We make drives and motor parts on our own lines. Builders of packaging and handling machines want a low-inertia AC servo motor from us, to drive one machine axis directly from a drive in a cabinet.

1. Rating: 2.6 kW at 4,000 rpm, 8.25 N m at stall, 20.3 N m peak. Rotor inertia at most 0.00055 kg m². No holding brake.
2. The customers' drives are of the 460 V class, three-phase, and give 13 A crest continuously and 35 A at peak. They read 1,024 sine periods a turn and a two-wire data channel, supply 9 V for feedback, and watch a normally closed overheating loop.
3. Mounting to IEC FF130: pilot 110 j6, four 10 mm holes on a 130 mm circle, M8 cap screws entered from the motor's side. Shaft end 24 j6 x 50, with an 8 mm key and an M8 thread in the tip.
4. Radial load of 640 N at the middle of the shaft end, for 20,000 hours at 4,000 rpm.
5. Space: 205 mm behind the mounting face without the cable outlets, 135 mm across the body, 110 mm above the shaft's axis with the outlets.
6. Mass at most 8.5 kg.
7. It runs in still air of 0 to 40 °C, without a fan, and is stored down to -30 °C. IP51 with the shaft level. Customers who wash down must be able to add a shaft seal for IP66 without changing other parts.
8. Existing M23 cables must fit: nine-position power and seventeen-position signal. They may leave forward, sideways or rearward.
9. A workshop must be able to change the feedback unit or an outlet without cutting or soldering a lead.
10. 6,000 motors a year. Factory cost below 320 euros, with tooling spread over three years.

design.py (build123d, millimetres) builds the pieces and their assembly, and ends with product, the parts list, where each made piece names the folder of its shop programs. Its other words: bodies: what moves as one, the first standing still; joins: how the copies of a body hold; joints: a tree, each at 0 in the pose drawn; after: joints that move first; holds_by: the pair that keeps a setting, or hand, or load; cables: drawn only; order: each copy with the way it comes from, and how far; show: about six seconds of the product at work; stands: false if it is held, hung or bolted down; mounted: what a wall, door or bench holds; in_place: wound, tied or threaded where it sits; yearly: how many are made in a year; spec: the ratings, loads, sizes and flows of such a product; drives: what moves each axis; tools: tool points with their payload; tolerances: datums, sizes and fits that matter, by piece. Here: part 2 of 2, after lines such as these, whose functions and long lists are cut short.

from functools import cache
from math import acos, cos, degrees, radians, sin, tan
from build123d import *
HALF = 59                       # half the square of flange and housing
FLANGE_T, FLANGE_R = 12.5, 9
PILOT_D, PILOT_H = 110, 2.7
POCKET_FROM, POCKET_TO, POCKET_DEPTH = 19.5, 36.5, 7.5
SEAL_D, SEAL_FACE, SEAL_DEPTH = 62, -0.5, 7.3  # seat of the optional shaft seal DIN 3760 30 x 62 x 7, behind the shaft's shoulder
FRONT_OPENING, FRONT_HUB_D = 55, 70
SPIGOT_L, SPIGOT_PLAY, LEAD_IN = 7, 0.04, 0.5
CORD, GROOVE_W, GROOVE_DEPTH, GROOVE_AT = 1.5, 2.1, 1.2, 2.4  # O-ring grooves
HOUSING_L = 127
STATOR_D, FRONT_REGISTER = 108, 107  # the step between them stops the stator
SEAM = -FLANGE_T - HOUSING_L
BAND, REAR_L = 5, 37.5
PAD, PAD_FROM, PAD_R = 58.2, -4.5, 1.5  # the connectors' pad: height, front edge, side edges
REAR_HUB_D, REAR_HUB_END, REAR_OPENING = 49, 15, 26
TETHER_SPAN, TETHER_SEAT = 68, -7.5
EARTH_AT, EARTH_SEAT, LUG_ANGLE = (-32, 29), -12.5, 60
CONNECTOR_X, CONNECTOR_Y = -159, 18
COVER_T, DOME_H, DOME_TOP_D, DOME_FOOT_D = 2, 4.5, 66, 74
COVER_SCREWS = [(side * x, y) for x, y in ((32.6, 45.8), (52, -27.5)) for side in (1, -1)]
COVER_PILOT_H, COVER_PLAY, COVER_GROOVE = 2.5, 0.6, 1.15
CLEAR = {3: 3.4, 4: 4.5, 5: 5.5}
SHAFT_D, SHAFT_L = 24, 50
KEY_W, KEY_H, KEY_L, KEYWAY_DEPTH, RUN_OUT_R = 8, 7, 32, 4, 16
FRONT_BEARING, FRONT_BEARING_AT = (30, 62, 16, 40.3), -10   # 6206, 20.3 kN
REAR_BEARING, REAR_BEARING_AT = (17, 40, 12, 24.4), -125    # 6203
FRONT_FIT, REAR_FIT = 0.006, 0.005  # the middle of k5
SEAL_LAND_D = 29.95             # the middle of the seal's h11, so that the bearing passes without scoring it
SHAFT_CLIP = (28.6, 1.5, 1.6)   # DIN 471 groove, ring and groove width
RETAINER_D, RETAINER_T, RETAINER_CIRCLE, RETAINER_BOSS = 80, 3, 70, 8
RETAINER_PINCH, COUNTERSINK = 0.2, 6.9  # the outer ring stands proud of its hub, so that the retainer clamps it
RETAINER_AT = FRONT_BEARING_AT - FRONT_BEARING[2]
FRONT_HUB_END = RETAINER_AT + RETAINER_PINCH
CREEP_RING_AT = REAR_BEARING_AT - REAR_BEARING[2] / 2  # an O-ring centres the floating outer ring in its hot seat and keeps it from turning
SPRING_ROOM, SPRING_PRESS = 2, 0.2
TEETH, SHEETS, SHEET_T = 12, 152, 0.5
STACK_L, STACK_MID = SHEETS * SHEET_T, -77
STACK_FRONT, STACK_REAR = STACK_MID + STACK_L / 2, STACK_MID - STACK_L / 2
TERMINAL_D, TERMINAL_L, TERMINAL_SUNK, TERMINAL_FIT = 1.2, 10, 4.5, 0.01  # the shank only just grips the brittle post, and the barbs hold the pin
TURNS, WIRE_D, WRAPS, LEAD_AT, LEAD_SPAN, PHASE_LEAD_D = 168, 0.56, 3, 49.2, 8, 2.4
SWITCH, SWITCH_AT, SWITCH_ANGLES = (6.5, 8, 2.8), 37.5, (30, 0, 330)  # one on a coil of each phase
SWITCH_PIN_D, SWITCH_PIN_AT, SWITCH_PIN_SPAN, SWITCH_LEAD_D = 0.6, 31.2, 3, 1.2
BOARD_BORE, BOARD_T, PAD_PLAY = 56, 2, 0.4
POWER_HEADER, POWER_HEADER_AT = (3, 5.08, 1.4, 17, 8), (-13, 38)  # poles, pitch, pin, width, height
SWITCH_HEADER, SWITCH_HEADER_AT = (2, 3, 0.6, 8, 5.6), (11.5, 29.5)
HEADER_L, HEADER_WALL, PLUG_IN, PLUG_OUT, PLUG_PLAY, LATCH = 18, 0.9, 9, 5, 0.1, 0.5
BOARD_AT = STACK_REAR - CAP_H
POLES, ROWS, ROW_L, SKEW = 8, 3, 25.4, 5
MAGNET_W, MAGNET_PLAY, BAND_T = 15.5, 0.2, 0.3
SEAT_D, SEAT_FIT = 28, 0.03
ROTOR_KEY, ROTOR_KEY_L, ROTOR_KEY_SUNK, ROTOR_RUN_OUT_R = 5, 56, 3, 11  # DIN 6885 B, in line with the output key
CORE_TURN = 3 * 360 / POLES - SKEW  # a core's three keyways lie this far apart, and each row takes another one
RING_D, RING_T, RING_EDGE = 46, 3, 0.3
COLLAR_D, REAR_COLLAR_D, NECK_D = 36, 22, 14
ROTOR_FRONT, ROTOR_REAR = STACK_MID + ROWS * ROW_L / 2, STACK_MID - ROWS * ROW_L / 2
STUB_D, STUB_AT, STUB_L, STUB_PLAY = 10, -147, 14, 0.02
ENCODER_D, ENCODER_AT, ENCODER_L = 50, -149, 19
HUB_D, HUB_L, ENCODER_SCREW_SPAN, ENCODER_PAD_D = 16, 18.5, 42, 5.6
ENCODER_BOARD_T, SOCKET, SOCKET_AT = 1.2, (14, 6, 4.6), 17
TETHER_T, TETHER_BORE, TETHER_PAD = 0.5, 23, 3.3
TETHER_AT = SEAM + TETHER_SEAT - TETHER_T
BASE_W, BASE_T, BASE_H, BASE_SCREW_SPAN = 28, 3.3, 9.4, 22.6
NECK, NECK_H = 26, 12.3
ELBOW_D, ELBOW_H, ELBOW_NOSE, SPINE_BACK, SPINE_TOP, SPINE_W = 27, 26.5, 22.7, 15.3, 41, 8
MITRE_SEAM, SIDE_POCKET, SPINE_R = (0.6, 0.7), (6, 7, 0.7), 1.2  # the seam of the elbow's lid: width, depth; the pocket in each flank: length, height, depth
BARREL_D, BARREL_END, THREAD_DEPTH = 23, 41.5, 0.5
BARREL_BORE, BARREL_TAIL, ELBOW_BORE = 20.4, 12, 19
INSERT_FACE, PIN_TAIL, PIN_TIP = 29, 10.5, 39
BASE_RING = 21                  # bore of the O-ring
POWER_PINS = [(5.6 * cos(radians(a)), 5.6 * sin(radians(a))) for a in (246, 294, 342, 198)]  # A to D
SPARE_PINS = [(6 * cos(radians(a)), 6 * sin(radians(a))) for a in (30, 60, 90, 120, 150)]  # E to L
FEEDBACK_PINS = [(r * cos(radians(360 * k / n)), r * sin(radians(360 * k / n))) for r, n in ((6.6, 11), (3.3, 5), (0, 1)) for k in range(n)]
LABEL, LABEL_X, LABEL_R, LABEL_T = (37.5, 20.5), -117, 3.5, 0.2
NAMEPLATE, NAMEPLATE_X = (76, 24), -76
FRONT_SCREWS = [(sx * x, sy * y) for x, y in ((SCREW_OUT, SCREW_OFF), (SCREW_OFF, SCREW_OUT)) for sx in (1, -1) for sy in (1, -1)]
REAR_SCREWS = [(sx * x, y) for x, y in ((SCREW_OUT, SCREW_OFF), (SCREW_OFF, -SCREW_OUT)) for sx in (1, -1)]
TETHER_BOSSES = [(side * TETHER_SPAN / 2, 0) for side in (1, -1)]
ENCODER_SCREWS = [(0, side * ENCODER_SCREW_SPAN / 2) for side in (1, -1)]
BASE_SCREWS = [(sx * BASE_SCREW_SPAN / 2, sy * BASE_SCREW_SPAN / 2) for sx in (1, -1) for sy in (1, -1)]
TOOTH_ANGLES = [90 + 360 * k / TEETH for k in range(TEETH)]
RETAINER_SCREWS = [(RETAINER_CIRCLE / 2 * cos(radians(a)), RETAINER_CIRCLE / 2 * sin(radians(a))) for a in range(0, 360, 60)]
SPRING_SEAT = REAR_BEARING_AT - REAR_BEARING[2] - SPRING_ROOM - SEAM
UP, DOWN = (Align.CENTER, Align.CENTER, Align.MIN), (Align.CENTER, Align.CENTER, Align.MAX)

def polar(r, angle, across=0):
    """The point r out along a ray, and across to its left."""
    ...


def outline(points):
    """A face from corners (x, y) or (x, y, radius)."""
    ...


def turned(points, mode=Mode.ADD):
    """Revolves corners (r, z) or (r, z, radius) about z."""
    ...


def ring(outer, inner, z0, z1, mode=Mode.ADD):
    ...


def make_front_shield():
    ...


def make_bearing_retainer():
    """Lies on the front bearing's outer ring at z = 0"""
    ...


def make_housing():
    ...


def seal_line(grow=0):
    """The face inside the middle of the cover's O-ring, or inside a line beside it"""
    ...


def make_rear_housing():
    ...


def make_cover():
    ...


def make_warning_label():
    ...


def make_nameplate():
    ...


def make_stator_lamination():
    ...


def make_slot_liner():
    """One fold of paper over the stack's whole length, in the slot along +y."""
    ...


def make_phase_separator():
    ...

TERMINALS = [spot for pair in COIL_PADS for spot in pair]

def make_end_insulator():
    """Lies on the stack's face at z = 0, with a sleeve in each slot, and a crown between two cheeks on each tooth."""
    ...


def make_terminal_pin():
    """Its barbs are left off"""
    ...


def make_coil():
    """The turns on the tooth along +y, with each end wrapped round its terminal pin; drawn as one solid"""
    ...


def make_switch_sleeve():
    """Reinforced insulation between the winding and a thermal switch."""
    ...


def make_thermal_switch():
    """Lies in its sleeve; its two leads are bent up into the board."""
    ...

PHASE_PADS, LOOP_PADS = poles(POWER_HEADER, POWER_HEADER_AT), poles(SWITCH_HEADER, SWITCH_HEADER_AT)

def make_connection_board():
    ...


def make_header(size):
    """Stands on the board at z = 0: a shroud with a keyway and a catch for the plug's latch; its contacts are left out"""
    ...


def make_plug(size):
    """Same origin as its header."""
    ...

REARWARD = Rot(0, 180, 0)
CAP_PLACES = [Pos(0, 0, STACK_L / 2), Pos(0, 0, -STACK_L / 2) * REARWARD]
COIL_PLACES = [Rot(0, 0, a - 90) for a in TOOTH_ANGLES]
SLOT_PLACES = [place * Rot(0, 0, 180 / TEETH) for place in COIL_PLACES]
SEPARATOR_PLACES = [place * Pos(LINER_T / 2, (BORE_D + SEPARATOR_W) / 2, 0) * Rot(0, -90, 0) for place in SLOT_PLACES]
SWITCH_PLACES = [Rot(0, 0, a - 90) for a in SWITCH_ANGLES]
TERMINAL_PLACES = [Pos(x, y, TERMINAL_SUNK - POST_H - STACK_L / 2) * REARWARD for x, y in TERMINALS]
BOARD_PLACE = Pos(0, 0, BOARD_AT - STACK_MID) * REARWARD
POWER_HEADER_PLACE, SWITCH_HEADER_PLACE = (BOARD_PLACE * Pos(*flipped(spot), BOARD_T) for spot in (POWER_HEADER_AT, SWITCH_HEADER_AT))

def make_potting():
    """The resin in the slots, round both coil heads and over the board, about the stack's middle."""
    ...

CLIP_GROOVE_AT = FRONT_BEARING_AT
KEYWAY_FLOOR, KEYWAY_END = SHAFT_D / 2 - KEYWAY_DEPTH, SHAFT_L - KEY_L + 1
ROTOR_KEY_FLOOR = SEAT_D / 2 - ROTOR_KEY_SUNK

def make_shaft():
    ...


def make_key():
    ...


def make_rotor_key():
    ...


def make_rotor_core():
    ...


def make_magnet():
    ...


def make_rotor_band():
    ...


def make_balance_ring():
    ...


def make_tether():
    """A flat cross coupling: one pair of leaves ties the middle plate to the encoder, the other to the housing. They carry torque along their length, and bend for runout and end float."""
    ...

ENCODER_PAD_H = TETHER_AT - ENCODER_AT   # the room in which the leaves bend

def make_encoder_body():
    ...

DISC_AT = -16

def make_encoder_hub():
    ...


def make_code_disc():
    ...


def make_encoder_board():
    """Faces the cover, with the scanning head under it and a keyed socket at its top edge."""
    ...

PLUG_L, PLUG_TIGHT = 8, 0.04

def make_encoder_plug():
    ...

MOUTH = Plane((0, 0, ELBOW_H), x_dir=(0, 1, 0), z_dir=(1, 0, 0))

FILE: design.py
def make_connector_base():
    with BuildPart() as base:
        with BuildSketch():
            RectangleRounded(BASE_W, BASE_W, 2.5)
        extrude(amount=BASE_H)
        turned([(0, 0), (20, 0), (20, BASE_T), (BASE_W / 2 + 0.3, BASE_H), (0, BASE_H)], Mode.INTERSECT)
        Cylinder(NECK / 2 - 0.1, NECK_H - 0.3, align=UP)
        with Locations(*[(x, y, BASE_T) for x, y in BASE_SCREWS]):
            Cylinder(3, NECK_H, align=UP, mode=Mode.SUBTRACT)
            Hole(CLEAR[3] / 2)
        turned([(0, 0), (ELBOW_BORE / 2, 0), (ELBOW_BORE / 2, 4), (11.8, 4), (11.8, 6), (11, 6), (11, NECK_H), (0, NECK_H)], Mode.SUBTRACT)
        ring(BASE_RING + CORD + GROOVE_W, BASE_RING + CORD - GROOVE_W, 0, GROOVE_DEPTH, Mode.SUBTRACT)
    return base.part


def make_connector_elbow():
    r, mitre = ELBOW_D / 2, Plane((0, 0, ELBOW_H), x_dir=(0, 1, 0), z_dir=(1, 0, 1))
    with BuildPart() as cap:
        with Locations(MOUTH.offset(-SPINE_BACK)):
            Cylinder(r, ELBOW_NOSE + SPINE_BACK, align=UP)
            with PolarLocations(r + 0.15, 3, 34, 36), Locations((0, 0, 12)):
                Box(1, 1.2, 22, align=UP, mode=Mode.SUBTRACT)
            with PolarLocations(r + 0.15, 3, 122, 36), Locations((0, 0, 12)):
                Box(1, 1.2, 22, align=UP, mode=Mode.SUBTRACT)
        chamfer(cap.edges().filter_by(GeomType.CIRCLE).group_by(Axis.X)[-1], 0.6)
        with BuildSketch(Plane.XZ.offset(r - SIDE_POCKET[2]), Plane.XZ.offset(SIDE_POCKET[2] - r - 2)), Locations((10, ELBOW_H)):
            RectangleRounded(*SIDE_POCKET[:2], 1.2)
        extrude(amount=2, mode=Mode.SUBTRACT)
        split(bisect_by=mitre, keep=Keep.TOP)
    with BuildPart() as seam:
        with Locations(mitre.offset(-MITRE_SEAM[0] / 2 + 0.1)):
            Box(3 * r, 3 * r, MITRE_SEAM[0])
        with Locations(MOUTH):
            Cylinder(r - MITRE_SEAM[1], 4 * r, mode=Mode.SUBTRACT)
        with Locations((0, 0, ELBOW_H - 0.6 * r)):
            Box(4 * r, 4 * r, 2 * r, align=UP, mode=Mode.INTERSECT)
    with BuildPart() as spine:
        extrude(Plane.XZ * outline([(4 - SPINE_BACK, SPINE_TOP), (4 - SPINE_BACK, ELBOW_H), (ELBOW_NOSE - 0.7, ELBOW_H), (ELBOW_NOSE - 0.7, SPINE_TOP - 0.8)]), SPINE_W / 2 - 0.2, both=True)
        fillet(spine.edges().sort_by(Edge.length)[-2:], SPINE_R)
        extrude(Plane.XY.offset(SPINE_TOP - 1.1) * outline([(ELBOW_NOSE - 2, 0), (ELBOW_NOSE - 6, 1.6), (ELBOW_NOSE - 6, -1.6)]), 2, mode=Mode.SUBTRACT)  # the arrow that the plug is lined up with
    with BuildPart() as elbow:
        turned([(0, 4.1), (11.7, 4.1), (11.7, 5.9), (10.95, 5.9), (10.95, NECK_H), (NECK / 2, NECK_H), (NECK / 2, SPINE_TOP), (0, SPINE_TOP)])
        with BuildPart():
            with Locations(MOUTH):
                Cylinder(r - 0.25, 2 * ELBOW_NOSE - 2)
            Cylinder(NECK / 2 + 1.2, SPINE_TOP, align=UP, mode=Mode.INTERSECT)
        split(bisect_by=mitre.offset(0.3), keep=Keep.BOTTOM)
        add(cap.part)
        add(seam.part, mode=Mode.SUBTRACT)
        with BuildSketch(Plane.XY.offset(NECK_H + 0.3)):
            with Locations((-SPINE_BACK + 5, 0)):
                RectangleRounded(10, SPINE_W, 3)
        extrude(amount=SPINE_TOP - NECK_H - 0.3)
        add(spine.part)
        with Locations((NECK / 2 + 0.4, 0, NECK_H - 0.5)):
            Box(ELBOW_NOSE - NECK / 2 - 1.1, SPINE_W, 5, align=(Align.MIN, Align.CENTER, Align.MIN))
        with Locations((4 - SPINE_BACK, 0, SPINE_TOP + 0.1)):
            Cylinder(2.9, 1.6, align=DOWN, mode=Mode.SUBTRACT)
            with Locations((0, 0, -0.4)):
                Cylinder(2.4, 1.3, align=DOWN)
                with BuildSketch(Plane.XY.offset(SPINE_TOP), mode=Mode.PRIVATE) as socket, Locations((4 - SPINE_BACK, 0)):
                    RegularPolygon(1.2, 6)
        extrude(socket.sketch, -1.4, mode=Mode.SUBTRACT)
        Cylinder(ELBOW_BORE / 2, ELBOW_H, align=UP, mode=Mode.SUBTRACT)
        with Locations(MOUTH):
            Sphere(ELBOW_BORE / 2 + 0.4, mode=Mode.SUBTRACT)
            Cylinder(ELBOW_BORE / 2 - 0.2, ELBOW_NOSE, align=UP, mode=Mode.SUBTRACT)
        with Locations(MOUTH.offset(BARREL_TAIL)):
            Cylinder(BARREL_D / 2 - 0.5, ELBOW_NOSE, align=UP, mode=Mode.SUBTRACT)
    return elbow.part


def barrel(thread_from, turns):
    """Along z, from the elbow's middle: a groove for the plug's O-ring, three quick-lock flats, and the M23 x 1 thread as rings"""
    r, tail = BARREL_D / 2, BARREL_D / 2 - 0.5
    crests = [(r - depth, thread_from + k + along) for k in range(turns) for depth, along in ((0, 0), (THREAD_DEPTH, 0.3), (THREAD_DEPTH, 0.55), (0, 0.85))]
    nose = [(r, thread_from + turns), (r - THREAD_DEPTH, thread_from + turns + 0.3), (r - THREAD_DEPTH, BARREL_END - 0.3), (r - THREAD_DEPTH - 0.3, BARREL_END)]
    groove = [(r, ELBOW_NOSE + 1.8), (r - 0.7, ELBOW_NOSE + 1.8), (r - 0.7, ELBOW_NOSE + 3), (r, ELBOW_NOSE + 3)]
    with BuildPart() as shell:
        turned([(BARREL_BORE / 2, BARREL_TAIL), (tail, BARREL_TAIL), (tail, ELBOW_NOSE), (r, ELBOW_NOSE), *groove, *crests, *nose, (BARREL_BORE / 2, BARREL_END)])
        with Locations((0, 0, thread_from - 0.3)), PolarLocations(r + 0.4, 3, 30):
            Box(2, 8, BARREL_END, align=UP, mode=Mode.SUBTRACT)
    return shell.part


def make_power_barrel():
    return barrel(26.5, 9)


def make_feedback_barrel():
    return barrel(27.5, 12)


def insert(holes, shroud):
    with BuildPart() as block:
        turned([(0, BARREL_TAIL), (BARREL_BORE / 2, BARREL_TAIL), (BARREL_BORE / 2, shroud), (BARREL_BORE / 2 - 1, shroud), (BARREL_BORE / 2 - 1, INSERT_FACE), (0, INSERT_FACE)])
        with Locations((0, BARREL_BORE / 2 - 1.2, INSERT_FACE)):
            Box(2, 1.6, shroud - INSERT_FACE, align=UP)
        for spots, d in holes:
            with Locations(*spots):
                Hole(d / 2)
    return block.part


def make_power_insert():
    return insert([(POWER_PINS, 2), (SPARE_PINS, 1)], BARREL_END - 0.2)


def make_feedback_insert():
    return insert([(FEEDBACK_PINS, 1)], BARREL_END - 5)


def make_pin(d):
    with BuildPart() as pin:
        turned([(0, PIN_TAIL), (d / 2, PIN_TAIL), (d / 2, PIN_TIP - d / 2), (d / 5, PIN_TIP), (0, PIN_TIP)])
    return pin.part


# ---------------------------------------------------------------- standard parts

def make_cap_screw(d, length, head, key):
    """ISO 4762"""
    with BuildPart() as screw:
        turned([(0, -length), (0.38 * d, -length), (d / 2, 0.12 * d - length), (d / 2, 0), (head / 2, 0), (head / 2, 0.9 * d), (0.45 * head, d), (0, d)])
        with BuildSketch(Plane.XY.offset(d)):
            RegularPolygon(key / 2, 6, major_radius=False)
        extrude(amount=-0.55 * d, mode=Mode.SUBTRACT)
    return screw.part


def make_button_screw():
    """ISO 7380 M4 x 8"""
    with BuildPart() as screw:
        turned([(0, -8), (1.55, -8), (2, -7.5), (2, 0), (3.8, 0), (3.8, 0.35), (3.1, 1.7, 3), (1.55, 2.2), (0, 2.2)])
        with BuildSketch(Plane.XY.offset(2.2)):
            RegularPolygon(1.25, 6, major_radius=False)
        extrude(amount=-1.3, mode=Mode.SUBTRACT)
    return screw.part


def make_pan_screw(length):
    """ISO 7045 M3"""
    with BuildPart() as screw:
        turned([(0, -length), (1.15, -length), (1.5, 0.35 - length), (1.5, 0), (2.8, 0), (2.8, 2, 1), (1.6, 2.4), (0, 2.4)])
        with Locations((0, 0, 2.4)):
            Box(3, 0.6, 1.4, align=DOWN, mode=Mode.SUBTRACT)
            Box(0.6, 3, 1.4, align=DOWN, mode=Mode.SUBTRACT)
    return screw.part


def make_countersunk_screw():
    """ISO 10642 M3 x 10"""
    with BuildPart() as screw:
        turned([(0, -10), (1.2, -10), (1.5, -9.7), (1.5, -1.86), (3.36, 0), (0, 0)])
        with BuildSketch():
            RegularPolygon(1, 6, major_radius=False)
        extrude(amount=-1.3, mode=Mode.SUBTRACT)
    return screw.part


def ball_track(size):
    """Pitch radius and radius of the balls, which are drawn as one ring with the outer race"""
    return (size[0] + size[1]) / 4, 0.14 * (size[1] - size[0])


def make_inner_ring(size):
    with BuildPart() as race:
        ring(size[3], size[0], 0, size[2])
        with Locations((0, 0, size[2] / 2)):
            Torus(*ball_track(size), mode=Mode.SUBTRACT)
    return race.part


def make_outer_ring(size):
    with BuildPart() as race:
        ring(size[1], size[3] + 0.5, 0, size[2])
        chamfer(race.edges().filter_by(GeomType.CIRCLE).group_by(Edge.radius)[-1], 0.3)
        with Locations((0, 0, size[2] / 2)):
            Torus(ball_track(size)[0], ball_track(size)[1] - 0.02)
    return race.part


def make_circlip(groove, thickness, width):
    """DIN 471"""
    seat, eye = groove / 2, groove / 2 + 0.7 * width
    eyes = [polar(eye, 90 + side * degrees(1.1 * width / eye)) for side in (1, -1)]
    with BuildPart() as clip:
        with BuildSketch():
            with Locations((0, -0.2 * width)):
                Circle(seat + 0.8 * width)
            Circle(seat, mode=Mode.SUBTRACT)
            with Locations(*eyes):
                Circle(0.6 * width)
                Circle(0.27 * width, mode=Mode.SUBTRACT)
            with Locations((0, eye)):
                Rectangle(1.3 * width, 3 * width, mode=Mode.SUBTRACT)
        extrude(amount=thickness)
    return clip.part


def make_wave_spring():
    """Three waves, 5.1 high when free, drawn pressed into the bearing's ring and without the gap"""
    outer, inner, strip = REAR_BEARING[1] / 2 - 0.3, REAR_BEARING[1] / 2 - 3.7, 0.46
    rise = (SPRING_ROOM + SPRING_PRESS - strip) / 2
    rims = [Edge.make_spline([Vector(*polar(r, a), z + rise * (1 + cos(radians(3 * a)))) for a in range(0, 360, 10)], periodic=True) for r, z in ((inner, 0), (outer, 0), (outer, strip), (inner, strip))]
    with BuildPart() as spring:
        add(Solid(Shell([Face.make_surface_from_curves(a, b) for a, b in zip(rims, [*rims[1:], rims[0]])])).fix())
    return spring.part


def make_o_ring(bore):
    with BuildPart() as seal:
        Torus((bore + CORD) / 2, CORD / 2)
    return seal.part


def make_cover_o_ring():
    path = seal_line().outer_wire()
    with BuildPart() as seal:
        with BuildSketch(Plane(path @ 0, z_dir=path % 0)):
            Circle(CORD / 2)
        sweep(path=path)
    return seal.part


LUG_T, LUG_L, WASHER_T = 0.8, 12, 0.8


def make_toothed_washer():
    """DIN 6798 A 4.3, as tightened; its twisted teeth are drawn flat"""
    with BuildPart() as washer:
        with BuildSketch():
            Circle(4)
            Circle(2.15, mode=Mode.SUBTRACT)
            with PolarLocations(4, 11):
                Rectangle(2, 0.5, mode=Mode.SUBTRACT)
        extrude(amount=WASHER_T)
    return washer.part


def make_earth_lug():
    """Ring terminal 4-2.5, DIN 46234, its barrel toward +y."""
    with BuildPart() as lug:
        with BuildSketch():
            Circle(4)
            Rectangle(3.4, LUG_L - 4, align=(Align.CENTER, Align.MIN))
            Circle(2.15, mode=Mode.SUBTRACT)
        extrude(amount=LUG_T)
        with BuildSketch(Plane.XZ.offset(-LUG_L)), Locations((0, 2)):
            Circle(1.95)
            Circle(1.15, mode=Mode.SUBTRACT)
        extrude(amount=5)
    return lug.part


# ---------------------------------------------------------------- places

MOTOR = Plane((0, 0, HALF), x_dir=(0, 1, 0), z_dir=(1, 0, 0)).location
COVER_AT = SEAM - REAR_L
ENCODER_BOARD_AT = ENCODER_AT - ENCODER_L
POWER, FEEDBACK = (Pos(CONNECTOR_X, side * CONNECTOR_Y, HALF + PAD) for side in (-1, 1))
ROW_PLACES = [Pos(0, 0, ROTOR_FRONT - ROW_L * (k + 1)) * Rot(0, 0, SKEW * (k - 1)) for k in range(ROWS)]


def at(z, x=0, y=0):
    """A place on the motor's axis, z from the mounting face."""
    return MOTOR * Pos(x, y, z)


if __name__ == "__main__":
    lamination, insulator, coil = make_stator_lamination(), make_end_insulator(), make_coil()
    core, magnet, balance_ring = make_rotor_core(), make_magnet(), make_balance_ring()
    housing_screw, button_screw, pan_screw = make_cap_screw(5, 16, 8.5, 4), make_button_screw(), make_pan_screw(8)
    base, elbow, thick_pin, thin_pin = make_connector_base(), make_connector_elbow(), make_pin(2), make_pin(1)
    base_ring, retainer_screw = make_o_ring(BASE_RING), make_countersunk_screw()
    stack, groove = at(STACK_MID), GROOVE_AT + GROOVE_W / 2
    assembly = Compound(children=[
        at(-FLANGE_T) * make_housing(),  # Housing-1
        at(0) * make_front_shield(),  # Front shield-1
        at(SEAM) * make_rear_housing(),  # Rear housing-1
        at(COVER_AT) * make_cover(),  # Cover-1
        *[at(STACK_FRONT - SHEET_T * (k + 1)) * lamination for k in range(SHEETS)],  # Stator lamination
        *[stack * place * make_slot_liner() for place in SLOT_PLACES],  # Slot liner
        *[stack * place * insulator for place in CAP_PLACES],  # End insulator
        *[stack * place * make_terminal_pin() for place in TERMINAL_PLACES],  # Terminal pin
        *[stack * place * coil for place in COIL_PLACES],  # Stator coil
        *[stack * place * make_phase_separator() for place in SEPARATOR_PLACES],  # Phase separator
        *[stack * place * make_switch_sleeve() for place in SWITCH_PLACES],  # Switch sleeve
        *[stack * place * make_thermal_switch() for place in SWITCH_PLACES],  # Thermal switch
        stack * make_potting(),  # Potting-1
        stack * BOARD_PLACE * make_connection_board(),  # Connection board-1
        stack * POWER_HEADER_PLACE * make_header(POWER_HEADER),  # Power header-1
        stack * POWER_HEADER_PLACE * make_plug(POWER_HEADER),  # Power plug-1
        stack * SWITCH_HEADER_PLACE * make_header(SWITCH_HEADER),  # Thermal header-1
        stack * SWITCH_HEADER_PLACE * make_plug(SWITCH_HEADER),  # Thermal plug-1
        at(0) * make_shaft(),  # Shaft-1
        at(SHAFT_L - KEY_L, 0, KEYWAY_FLOOR + KEY_H / 2) * make_key(),  # Key-1
        at(STACK_MID, 0, ROTOR_KEY_FLOOR + ROTOR_KEY / 2) * make_rotor_key(),  # Rotor key-1
        *[at(ROTOR_FRONT - ROW_L * (k + 1)) * Rot(0, 0, CORE_TURN * (1 - k)) * core for k in range(ROWS)],  # Rotor core
        *[MOTOR * row * Rot(0, 0, 360 * k / POLES) * Pos(0, 0, MAGNET_PLAY / 2) * magnet for row in ROW_PLACES for k in range(POLES)],  # Rotor magnet
        at(ROTOR_REAR) * make_rotor_band(),  # Rotor band-1
        *[at(z) * balance_ring for z in (ROTOR_FRONT, ROTOR_REAR - RING_T)],  # Balance ring
        at(RETAINER_AT) * make_inner_ring(FRONT_BEARING),  # Front bearing inner ring-1
        at(RETAINER_AT) * make_outer_ring(FRONT_BEARING),  # Front bearing outer ring-1
        at(REAR_BEARING_AT - REAR_BEARING[2]) * make_inner_ring(REAR_BEARING),  # Rear bearing inner ring-1
        at(REAR_BEARING_AT - REAR_BEARING[2]) * make_outer_ring(REAR_BEARING),  # Rear bearing outer ring-1
        at(RETAINER_AT) * REARWARD * make_bearing_retainer(),  # Bearing retainer-1
        at(FRONT_BEARING_AT) * make_circlip(*SHAFT_CLIP[:2], 3.5),  # Shaft circlip-1
        at(CREEP_RING_AT) * make_o_ring(REAR_BEARING[1]),  # Bearing O-ring-1
        at(SEAM + SPRING_SEAT) * make_wave_spring(),  # Wave spring-1
        at(-FLANGE_T - groove) * make_o_ring(FRONT_REGISTER - 2 * CORD),  # Front O-ring-1
        at(SEAM + groove) * make_o_ring(STATOR_D - 2 * CORD),  # Rear O-ring-1
        at(COVER_AT + COVER_GROOVE / 2) * make_cover_o_ring(),  # Cover O-ring-1
        *[place * Pos(0, 0, GROOVE_DEPTH / 2) * base_ring for place in (POWER, FEEDBACK)],  # Connector O-ring
        at(ENCODER_AT) * make_encoder_body(),  # Encoder body-1
        at(STUB_AT) * make_encoder_hub(),  # Encoder hub-1
        at(STUB_AT + DISC_AT) * make_code_disc(),  # Encoder code disc-1
        at(ENCODER_BOARD_AT) * REARWARD * make_encoder_board(),  # Encoder board-1
        at(ENCODER_BOARD_AT) * REARWARD * Pos(0, SOCKET_AT + 1 - SOCKET[1] / 2, ENCODER_BOARD_T + 0.7) * make_encoder_plug(),  # Encoder plug-1
        at(TETHER_AT) * make_tether(),  # Tether-1
        at(SEAM + EARTH_SEAT, *EARTH_AT) * Rot(0, 0, LUG_ANGLE - 90) * REARWARD * make_earth_lug(),  # Earth lug-1
        POWER * base,  # Power connector base-1
        POWER * elbow,  # Power connector elbow-1
        POWER * MOUTH.location * make_power_barrel(),  # Power connector barrel-1
        POWER * MOUTH.location * make_power_insert(),  # Power connector insert-1
        *[POWER * MOUTH.location * Pos(*spot) * thick_pin for spot in POWER_PINS],  # Power pin
        *[POWER * MOUTH.location * Pos(*spot) * thin_pin for spot in SPARE_PINS],  # Spare pin
        FEEDBACK * base,  # Feedback connector base-1
        FEEDBACK * elbow,  # Feedback connector elbow-1
        FEEDBACK * MOUTH.location * make_feedback_barrel(),  # Feedback connector barrel-1
        FEEDBACK * MOUTH.location * make_feedback_insert(),  # Feedback connector insert-1
        *[FEEDBACK * MOUTH.location * Pos(*spot) * thin_pin for spot in FEEDBACK_PINS],  # Feedback pin
        *[at(-POCKET_DEPTH, *spot) * housing_screw for spot in FRONT_SCREWS],  # Housing screw, thread lock
        *[at(SEAM - BAND, *spot) * REARWARD * housing_screw for spot in REAR_SCREWS],  # Housing screw, thread lock
        *[at(RETAINER_AT - RETAINER_T + COUNTERSINK / 2 - 3.36, *spot) * REARWARD * retainer_screw for spot in RETAINER_SCREWS],  # Retainer screw, thread lock
        *[at(COVER_AT - COVER_T, *spot) * REARWARD * button_screw for spot in COVER_SCREWS],  # Cover screw, thread lock
        at(SEAM + EARTH_SEAT - LUG_T, *EARTH_AT) * REARWARD * make_toothed_washer(),  # Toothed washer-1
        at(SEAM + EARTH_SEAT - LUG_T - WASHER_T, *EARTH_AT) * REARWARD * button_screw,  # Earth screw-1
        *[place * Pos(x, y, BASE_T) * pan_screw for place in (POWER, FEEDBACK) for x, y in BASE_SCREWS],  # Connector screw, thread lock
        *[place * make_pan_screw(5) for place in [at(TETHER_AT + TETHER_T, *spot) for spot in ENCODER_SCREWS] + [at(TETHER_AT, *spot) * REARWARD for spot in TETHER_BOSSES]],  # Tether screw, thread lock
        at(STUB_AT - HUB_L) * REARWARD * make_cap_screw(4, 16, 7, 3),  # Encoder screw, thread lock-1
        Pos(LABEL_X, -HALF, HALF) * Rot(90, 0, 0) * make_warning_label(),  # Warning label-1
        Pos(NAMEPLATE_X, HALF, HALF) * Rot(-90, 0, 0) * make_nameplate(),  # Nameplate-1
    ])


# ---------------------------------------------------------------- product

FORWARD, BACK, RISING = [1, 0, 0], [-1, 0, 0], [0, 0, 1]
SHEET_STACK = [f"Stator lamination-{k + 1}" for k in range(SHEETS)]
POWER_UNIT = "M23 angled rotatable power receptacle, 9 positions, 630 V 30 A"
FEEDBACK_UNIT = "M23 angled rotatable signal receptacle, 17 positions, 125 V 3.6 A"
ENCODER_UNIT = "optical single-turn encoder, 1024 sine periods and data channel, 9 V 0.1 A, hollow hub 10, 120 C"
FRONT_UNIT, REAR_UNIT = (f"deep-groove ball bearing {size}-2Z C3, polyurea grease for -30 to 160 C" for size in (6206, 6203))


def copies(name, last, first=1):
    return [f"{name}-{k}" for k in range(first, last + 1)]


def point(z, spot):
    return [z, spot[0], HALF + spot[1]]


def outward(angle):
    return [0, *polar(1, angle)]


def lead(d, finish, start, side, pin, bow=0):
    """A wire from its start up through a connector's neck to the tail of its pin; its bow toward the cover is its slack."""
    y, x = side * CONNECTOR_Y + pin[0], CONNECTOR_X - 3 - pin[1] / 2
    swivel = "power swivel" if side < 0 else "feedback swivel"
    way = [["frame", [x - bow, y, HALF + PAD - 9], RISING], ["frame", [x, y, HALF + PAD + 6], RISING], [swivel, [CONNECTOR_X + PIN_TAIL, y, HALF + PAD + ELBOW_H + pin[1]], FORWARD]]
    return {"d": d, "finish": finish, "through": [*[["frame", *p] for p in start], *way]}


def from_plug(spot):
    return [(point(BOARD_AT - BOARD_T - HEADER_L - PLUG_OUT, spot), BACK)]


def made(folder, material, finish, **more):
    return {"folder": folder, "material": material, "finish": finish, **more}


def bought(name, finish, material, grams, **more):
    return {"bought": name, "finish": finish, "material": material, "grams": grams, **more}


def fit(d, z, size, **more):
    return {"at": [d / 2, 0, z], "size": size, **more}


def face(r, z, place):
    return {"at": [r, 0, z], "place": place}


def put(names, way, travel):
    return {"put": [names] if isinstance(names, str) else names, "from": way, "travel": travel}


def connector_screws(first):
    front, rear = (copies("Connector screw, thread lock", k + 1, k) for k in (first, first + 2))
    return [{"put": front, "path": [[0, 0, 8.5], [45, 0, 0]]}, {"put": rear, "path": [[0, 0, 8.5], [-25, 0, 0]]}]


POWER_ELBOW = ["Power connector elbow-1", "Power connector barrel-1", "Power connector insert-1", *copies("Power pin", 4), *copies("Spare pin", 5)]
FEEDBACK_ELBOW = ["Feedback connector elbow-1", "Feedback connector barrel-1", "Feedback connector insert-1", *copies("Feedback pin", 17)]
LINERS, SEPARATORS, TERMINAL_PINS = copies("Slot liner", TEETH), copies("Phase separator", TEETH), copies("Terminal pin", len(TERMINALS))
SWITCHES, SLEEVES, HEADERS = copies("Thermal switch", len(SWITCH_ANGLES)), copies("Switch sleeve", len(SWITCH_ANGLES)), ["Power header-1", "Thermal header-1"]
POTTED = [*copies("Stator coil", TEETH), *copies("End insulator", 2), *LINERS, *SEPARATORS, *SWITCHES, *SLEEVES, "Connection board-1", "Housing-1"]
LUG_END = [centre + out for centre, out in zip(EARTH_AT, polar(LUG_L, LUG_ANGLE))]
HARNESS = [("black", 1), ("white", 2), ("red", 3), ("pink", 4), ("green", 5), ("yellow", 6), ("orange", 11), ("grey", 12)]
PAINT = "black paint"
J6_110, J6_24, K6_62 = [-0.009, 0.013], [-0.004, 0.009], [-0.015, 0.004]  # ISO 286 bands of pilot, shaft end and front bearing seat

product = {
    "name": "AC servo motor, 2.6 kW, flange 130",
    "yearly": 6000,
    "pieces": {
        "Housing": made("housing", "aluminium 6082-T6", PAINT),
        "Front shield": made("front_shield", "aluminium A380", PAINT),
        "Rear housing": made("rear_housing", "aluminium A380", PAINT),
        "Cover": made("cover", "aluminium A380", PAINT),
        "Stator lamination": made("stator_lamination", "electrical steel M400-50A", "steel"),
        "End insulator": made("end_insulator", "PPS-GF40", "#c9b48a plastic"),
        "Slot liner": made("slot_liner", "card", "#e6dcc0 plastic", flexible=True),
        "Phase separator": made("phase_separator", "card", "#e6dcc0 plastic", flexible=True),
        "Connection board": made("connection_board", "FR4", "green plastic"),  # the grade is FR-15.1, which bears 150 C for good
        "Bearing retainer": made("bearing_retainer", "structural steel S355", "zinc steel"),
        "Shaft": made("shaft", "alloy steel 42CrMo4", "steel"),
        "Key": made("key", "steel C45", "steel"),
        "Rotor core": made("rotor_core", "sintered steel", "steel"),
        "Balance ring": made("balance_ring", "brass C360", "brass"),
        "Tether": made("tether", "stainless spring steel 301", "stainless steel"),
        "Warning label": made("warning_label", "PET", "white plastic"),
        "Nameplate": made("nameplate", "PET", "light grey plastic"),
        "Stator coil": bought(f"enamelled copper wire {WIRE_D}, grade 2, class H: winding of {TURNS} turns, 460 V 2 A", "copper", "copper", 72),
        "Potting": bought("two-part epoxy potting resin, mineral filled, 1 W/m K, class H", "#4a3b30 plastic", "epoxy resin", 320),
        "Terminal pin": bought(f"barbed terminal pin {TERMINAL_D} x {TERMINAL_L}, tinned", "tin", "phosphor bronze", 0.1),
        "Thermal switch": bought("bimetal thermal switch, normally closed, 150 C, 250 V 2.5 A", "light grey plastic", "PBT", 0.6),
        "Switch sleeve": bought("spiral-wound insulating tube of aramid paper and polyimide film, bore 6, wall 0.5, 4 kV, class H", "#c98a2c plastic", "aramid paper", 0.1),
        "Power header": bought("keyed board header, 3 positions, 5.08 pitch, 600 V 23 A, 150 C", "black plastic", "PPS-GF40", 3),
        "Power plug": bought("keyed crimp plug with latch, 3 positions, 5.08 pitch, 600 V 23 A, 150 C", "white plastic", "PA46", 2),
        "Thermal header": bought("keyed board header, 2 positions, 3 pitch, 250 V 5 A, 150 C", "black plastic", "PPS-GF40", 1),

        "Thermal plug": bought("keyed crimp plug with latch, 2 positions, 3 pitch, 250 V 5 A, 150 C", "white plastic", "PA46", 0.6),
        "Rotor key": bought(f"parallel key DIN 6885 B {ROTOR_KEY} x {ROTOR_KEY} x {ROTOR_KEY_L}", "steel", "steel C45", 11),
        "Rotor magnet": bought("NdFeB N42UH loaf magnet 15.5 x 4 x 25.2, 180 C, nickel plated, oriented through its thickness, unmagnetised", "nickel", "NdFeB", 10.5),
        "Rotor band": bought("aramid roving cord, wound wet with epoxy", "#c9a63c plastic", "aramid cord", 5),
        "Front bearing inner ring": bought(FRONT_UNIT, "steel", "bearing steel 100Cr6", 58),
        "Front bearing outer ring": bought(FRONT_UNIT, "steel", "bearing steel 100Cr6", 142),
        "Rear bearing inner ring": bought(REAR_UNIT, "steel", "bearing steel 100Cr6", 19),
        "Rear bearing outer ring": bought(REAR_UNIT, "steel", "bearing steel 100Cr6", 47),
        "Shaft circlip": bought("circlip DIN 471 30 x 1.5", "blackened steel", "spring steel", 3.3, flexible=True),
        "Bearing O-ring": {"bought": f"ORING {REAR_BEARING[1]}x{CORD}", "material": "rubber FKM"},
        "Wave spring": bought("gap-type bearing preload wave spring for a 40 bore, strip 3.4 x 0.46, free height 5.1, 100 N at 2", "blackened steel", "spring steel", 1.4, flexible=True),
        "Front O-ring": {"bought": f"ORING {FRONT_REGISTER - 2 * CORD:g}x{CORD}", "material": "rubber FKM"},
        "Rear O-ring": {"bought": f"ORING {STATOR_D - 2 * CORD:g}x{CORD}", "material": "rubber FKM"},
        "Cover O-ring": bought("O-ring 114 x 1.5, FKM 75, laid along its groove", "black rubber", "rubber FKM", 1.2),
        "Connector O-ring": {"bought": f"ORING {BASE_RING}x{CORD}", "material": "rubber FKM"},
        "Encoder body": bought(ENCODER_UNIT, "aluminium", "aluminium", 60, threads=[{"male": False, "d": 3, "pitch": 0.5, "from": [*spot, ENCODER_PAD_H], "to": [*spot, ENCODER_PAD_H - 9]} for spot in ENCODER_SCREWS]),
        "Encoder hub": bought(ENCODER_UNIT, "stainless steel", "stainless steel", 26),
        "Encoder code disc": bought(ENCODER_UNIT, "clear", "glass", 3),
        "Encoder board": bought(ENCODER_UNIT, "green plastic", "FR4", 7),
        "Encoder plug": bought("keyed crimp plug, 8 positions, 1.5 pitch, 50 V 1 A, 150 C", "white plastic", "PA46", 0.5),
        "Earth lug": bought("ring terminal DIN 46234 4-2.5", "tin", "copper", 0.8),
        "Toothed washer": bought("serrated lock washer DIN 6798 A 4.3", "zinc steel", "spring steel", 0.15),
        "Power connector base": bought(POWER_UNIT, PAINT, "zinc", 22),
        "Power connector elbow": bought(POWER_UNIT, PAINT, "zinc", 60),
        "Power connector barrel": bought(POWER_UNIT, "nickel", "brass", 16),
        "Power connector insert": bought(POWER_UNIT, "#b5402a plastic", "PA6", 7),
        "Power pin": bought(POWER_UNIT, "gold", "brass", 0.7),
        "Spare pin": bought(POWER_UNIT, "gold", "brass", 0.2),
        "Feedback connector base": bought(FEEDBACK_UNIT, PAINT, "zinc", 22),
        "Feedback connector elbow": bought(FEEDBACK_UNIT, PAINT, "zinc", 60),
        "Feedback connector barrel": bought(FEEDBACK_UNIT, "nickel", "brass", 16),
        "Feedback connector insert": bought(FEEDBACK_UNIT, "dark grey plastic", "PA6", 7),
        "Feedback pin": bought(FEEDBACK_UNIT, "gold", "brass", 0.2),
        "Housing screw, thread lock": {"bought": "ISO4762 M5x16", "finish": "blackened steel"},
        "Retainer screw, thread lock": {"bought": "ISO10642 M3x10"},
        "Cover screw, thread lock": {"bought": "ISO7380 M4x8", "finish": "blackened steel"},
        "Earth screw": {"bought": "ISO7380 M4x8"},
        "Connector screw, thread lock": {"bought": "ISO7045 M3x8", "finish": "blackened steel"},
        "Tether screw, thread lock": {"bought": "ISO7045 M3x5"},
        "Encoder screw, thread lock": {"bought": "ISO4762 M4x16"},
    },
    "bodies": {
        "frame": ["Housing-1"],
        "rotor": ["Shaft-1", "Key-1", "Rotor key-1", *copies("Rotor core", ROWS), *copies("Rotor magnet", ROWS * POLES), "Rotor band-1", *copies("Balance ring", 2), "Front bearing inner ring-1",
                  "Rear bearing inner ring-1", "Shaft circlip-1", "Encoder hub-1", "Encoder code disc-1", "Encoder screw, thread lock-1"],
        "power swivel": POWER_ELBOW,
        "feedback swivel": FEEDBACK_ELBOW,
    },
    "joins": [
        *[[sheet, following, "weld"] for sheet, following in zip(SHEET_STACK, SHEET_STACK[1:])],  # four laser seams down the grooves, with the stack pressed on a mandrel
        *[[sheet, "Housing-1", "press"] for sheet in SHEET_STACK],
        *[["Potting-1", name, "glue"] for name in POTTED],  # it wets the stack too
        *[[pin, other, how] for k, pin in enumerate(TERMINAL_PINS) for other, how in (("End insulator-2", "press"), (f"Stator coil-{k // 2 + 1}", "solder"), ("Connection board-1", "solder"))],
        *[["Connection board-1", name, "solder"] for name in [*SWITCHES, *HEADERS]],
        *[[sleeve_name, f"Stator coil-{TOOTH_ANGLES.index((a - 90) % 360 + 90) + 1}", "glue"] for sleeve_name, a in zip(SLEEVES, SWITCH_ANGLES)],
        ["Power plug-1", "Power header-1", "snap"], ["Thermal plug-1", "Thermal header-1", "snap"],
        # Cores and balance rings go on hot, and so do the bearings
        *[[name, "Shaft-1", "press"] for name in ["Key-1", *copies("Rotor core", ROWS), *copies("Balance ring", 2), "Front bearing inner ring-1", "Rear bearing inner ring-1"]],
        *[[f"Rotor magnet-{k + 1}", other, "glue"] for k in range(ROWS * POLES) for other in (f"Rotor core-{k // POLES + 1}", "Rotor band-1")],
        ["Balance ring-1", "Rotor core-1", "glue"], ["Balance ring-2", f"Rotor core-{ROWS}", "glue"],  # hot brass keeps little of its fit
        ["Rotor key-1", "Shaft-1", "glue"],  # with retaining compound, so that it can't creep and upset the balance
        ["Encoder plug-1", "Encoder board-1", "press"],
        ["Warning label-1", "Housing-1", "glue"], ["Nameplate-1", "Housing-1", "glue"],
    ],
    "joints": [
        {"name": "shaft", "type": "hinge", "on": "frame", "moves": "rotor", "at": [0, 0, HALF], "axis": FORWARD},
        {"name": "power swivel", "type": "hinge", "on": "frame", "moves": "power swivel", "at": [CONNECTOR_X, -CONNECTOR_Y, HALF + PAD], "axis": RISING, "range": [-180, 40],
         "after": {"feedback swivel": 40}, "holds_by": ["Power connector base-1", "Power connector elbow-1"]},
        {"name": "feedback swivel", "type": "hinge", "on": "frame", "moves": "feedback swivel", "at": [CONNECTOR_X, CONNECTOR_Y, HALF + PAD], "axis": RISING, "range": [-40, 180],
         "after": {"power swivel": -40}, "holds_by": ["Feedback connector base-1", "Feedback connector elbow-1"]},
    ],
    "drives": [{"joint": "shaft", "by": [SHEET_STACK[SHEETS // 2 - 1], "Rotor magnet-9"], "rated": 8.25, "peak": 20.3, "speed": 24000, "brake": False}],
    "tools": [{"on": "Shaft-1", "at": [SHAFT_L / 2, 0, HALF], "payload_kg": 65}],
    # Supply, all from the drive in its cabinet, which also holds the fuses, the overload trip, the stop circuit and safe torque-off:
    #   three phases, 460 V, 11 A crest at stall and 31 A at peak: power pins A, B, C, leads of 1.5 mm2, power plug and header, connection board, twelve coils in star
    #     U, V, W in this order turn the shaft clockwise, seen from its tip (IEC 60034-8), which is the way the encoder counts up
    #   earth: power pin D, lead of 1.5 mm2, ring lug on the rear housing
    #   encoder, 9 V 0.1 A: feedback pins 11, 12; sine, cosine and data on pins 1 to 6; harness to the encoder's plug
    #   three thermal switches in series, one to a phase, 9 V input of the drive: feedback pins 13, 14, thermal plug and header, connection board
    # There is no brake, so power pins E to L are spare. The leads are ETFE-insulated for 600 V and crimped at pins, plugs and lug before the connectors go on; plugs and lug pass the lead holes
    "cables": [
        *[lead(PHASE_LEAD_D, f"{colour} plastic", from_plug(pad), -1, pin, bow=3) for colour, pad, pin in zip(("brown", "black", "blue"), PHASE_PADS, POWER_PINS)],
        lead(PHASE_LEAD_D, "#8fb82e plastic", [(point(SEAM + EARTH_SEAT - 2, LUG_END), outward(LUG_ANGLE))], -1, POWER_PINS[3], bow=-5),
        *[lead(0.9, f"{colour} plastic", [(point(ENCODER_BOARD_AT - ENCODER_BOARD_T - SOCKET[2] / 2, (1.5 * (3.5 - k), SOCKET_AT + 1 - SOCKET[1] / 2 + PLUG_L)), RISING)], 1, FEEDBACK_PINS[pin - 1])
          for k, (colour, pin) in enumerate(HARNESS)],
        *[lead(SWITCH_LEAD_D, "blue plastic", from_plug(pad), 1, FEEDBACK_PINS[pin - 1], bow=3) for pad, pin in zip(LOOP_PADS, (14, 13))],
    ],
    "order": [
        put("Housing-1", RISING, 10),
        {"group": "stator", "steps": [
            *[put(sheet, BACK, 5) for sheet in SHEET_STACK],
            put(LINERS, BACK, 80),
            put("End insulator-1", FORWARD, 20),
            put("End insulator-2", BACK, 20),
            put(TERMINAL_PINS, BACK, 15),
            {"put": copies("Stator coil", TEETH), "in_place": "wound"},
            put(SEPARATORS, BACK, 100),
            *[step for sleeve_name, switch, a in zip(SLEEVES, SWITCHES, SWITCH_ANGLES) for step in (
                {"group": f"sleeved switch {a}", "steps": [put(switch, BACK, 10), put(sleeve_name, [-tan(radians(180 / TEETH)), *polar(1, a)], 15)]},
                put(f"@sleeved switch {a}", BACK, 20))],
            {"group": "board", "steps": [put("Connection board-1", BACK, 10), put(HEADERS, BACK, 10)]},
            put("@board", BACK, 20)]},
        put("@stator", BACK, 130),
        {"put": ["Potting-1"], "in_place": "poured"},  # under vacuum, round a mandrel in the bore
        {"group": "rotor", "steps": [
            put("Shaft-1", RISING, 10),
            put("Balance ring-1", BACK, 135),
            put("Rotor key-1", RISING, 10),
            *[put(name, BACK, 135) for name in [*copies("Rotor core", ROWS), "Balance ring-2"]],
            *[put(f"Rotor magnet-{k + 1}", outward(360 * k / POLES + SKEW * (k // POLES - 1)), 10) for k in range(ROWS * POLES)],
            {"put": ["Rotor band-1"], "in_place": "wound"},  # it cures hard
            # A pulse in an eight-pole fixture, clocked by the output keyway, now magnetises the rows, north and south outward in turn; then the rotor is balanced
            put(["Rear bearing inner ring-1", "Rear bearing outer ring-1"], BACK, 45)]},
        {"group": "front end", "steps": [
            put("Front shield-1", FORWARD, 10),
            put("Front O-ring-1", BACK, 20),
            put(["Front bearing inner ring-1", "Front bearing outer ring-1"], BACK, 25),
            put("Bearing retainer-1", BACK, 10),
            put(copies("Retainer screw, thread lock", len(RETAINER_SCREWS)), BACK, 15),
            put("@rotor", BACK, 85),
            put("Shaft circlip-1", FORWARD, 65)]},
        put("@front end", FORWARD, 160),
        put(copies("Housing screw, thread lock", 8), FORWARD, 30),
        {"group": "rear end", "steps": [put("Rear housing-1", BACK, 10), *[put(name, FORWARD, 20) for name in ("Rear O-ring-1", "Wave spring-1", "Bearing O-ring-1")]]},
        put("@rear end", BACK, 45),
        put(copies("Housing screw, thread lock", 12, 9), BACK, 55),
        put(copies("Connector O-ring", 2), RISING, 10),
        put(["Power connector base-1", *POWER_ELBOW], RISING, 20),
        *connector_screws(1),
        put(["Feedback connector base-1", *FEEDBACK_ELBOW], RISING, 50),
        *connector_screws(5),
        put("Earth lug-1", BACK, 35),  # it has come through the lead hole on the power connector's earth lead
        put("Toothed washer-1", BACK, 35),
        put("Earth screw-1", BACK, 40),
        put(["Power plug-1", "Thermal plug-1"], BACK, 40),
        {"group": "encoder", "steps": [
            put(["Encoder body-1", "Encoder hub-1", "Encoder code disc-1", "Encoder board-1"], BACK, 10),
            put("Tether-1", FORWARD, 20),
            put(copies("Tether screw, thread lock", 2), FORWARD, 15)]},
        put("@encoder", BACK, 40),
        put("Encoder screw, thread lock-1", BACK, 35),
        put(copies("Tether screw, thread lock", 4, 3), BACK, 30),
        put("Encoder plug-1", RISING, 8),
        put("Cover O-ring-1", BACK, 10),
        put("Cover-1", BACK, 15),
        put(copies("Cover screw, thread lock", 4), BACK, 15),
        put("Warning label-1", [0, -1, 0], 10),
        put("Nameplate-1", [0, 1, 0], 10),
        put("Key-1", RISING, 10),
    ],
    "show": [
        {"move": {"power swivel": -90, "feedback swivel": 90}, "seconds": 1},
        {"move": {"shaft": 90}, "seconds": 0.6},
        {"move": {"shaft": -180}, "seconds": 0.9},
        {"move": {"shaft": 1080}, "seconds": 2.5, "steady": True},
        {"move": {"power swivel": 0, "feedback swivel": 0}, "seconds": 1},
    ],
    "tolerances": {
        "Housing": {"general": "ISO 2768-mK", "datums": [[HALF - 2, 0, 0], [FRONT_REGISTER / 2, 0, -SPIGOT_L]],
                    "features": [fit(FRONT_REGISTER, -SPIGOT_L, "H7"), fit(STATOR_D, -HOUSING_L / 2, "H6", position=0.03), face(HALF - 2, -HOUSING_L, 0.1)]},
        "Front shield": {"datums": [[HALF - 2, 0, -FLANGE_T], [(FRONT_REGISTER - SPIGOT_PLAY) / 2, 0, -FLANGE_T - 1]],
                         "features": [fit(PILOT_D, 1, J6_110, position=0.03), fit(FRONT_REGISTER - SPIGOT_PLAY, -FLANGE_T - 1, "js7"), fit(SEAL_D, SEAL_FACE - 4, "H8", ra=1.6),
                                      fit(FRONT_BEARING[1], FRONT_BEARING_AT - 5, K6_62, position=0.03, ra=0.8),
                                      face(FRONT_OPENING / 2 + 1, FRONT_BEARING_AT, 0.025), face(FRONT_BEARING[1] / 2 + 1.2, FRONT_HUB_END, 0.025), face(HALF - 2, 0, 0.1)]},
        "Rear housing": {"datums": [[HALF - 2, 0, 0], [(STATOR_D - SPIGOT_PLAY) / 2, 0, 1]],
                         "features": [fit(STATOR_D - SPIGOT_PLAY, 1, "js7"), fit(REAR_BEARING[1], REAR_HUB_END - 3, "H6", position=0.03, ra=0.8),
                                      face(REAR_OPENING / 2 + 2, SPRING_SEAT, 0.1), face(TETHER_SPAN / 2 + 2.5, TETHER_SEAT, 0.1)]},
        "Shaft": {"general": "ISO 2768-mK", "datums": [[COLLAR_D / 2 - 1, 0, RETAINER_AT], [(FRONT_BEARING[0] + FRONT_FIT) / 2, 0, FRONT_BEARING_AT - 5]],
                  "features": [fit(SHAFT_D, 5, J6_24, position=0.02, ra=0.8), fit(SEAL_LAND_D, -4, "js8", ra=0.4), fit(SEAT_D + SEAT_FIT, STACK_MID, "js5"),
                               fit(FRONT_BEARING[0] + FRONT_FIT, FRONT_BEARING_AT - 5, "js5", ra=0.4), fit(REAR_BEARING[0] + REAR_FIT, REAR_BEARING_AT - 5, "js5", ra=0.4),
                               face(SHAFT_D / 2 + 1, 0, 0.1), face(SHAFT_CLIP[0] / 2 + 0.3, CLIP_GROOVE_AT + SHAFT_CLIP[2], 0.05),
                               face(REAR_COLLAR_D / 2 - 1, REAR_BEARING_AT, 0.1), face(NECK_D / 2 - 1, STUB_AT, 0.1)]},
        "Rotor core": {"features": [fit(SEAT_D, ROW_L / 2, "JS6")]},
        "Balance ring": {"features": [fit(SEAT_D, RING_T / 2, "JS6")]},
    },
    "stands": False,
    "mounted": ["Front shield-1"],
    "spec": {
        "grams": 7300, "size": [233, 118, 158], "volts": 460, "watts": 2600, "rpm": 4000, "ip": 51, "ambient": 40,
        "celsius": [-30, 125],
        "mates": [["Front shield-1", "PCD 130"], ["Shaft-1", "M8"]],
        "loads": [{"on": "Shaft-1", "newtons": 640, "way": [0, 0, -1], "at": [SHAFT_L / 2, 0, HALF]}, {"joint": "shaft", "newton_metres": 20.3}],
    },
}
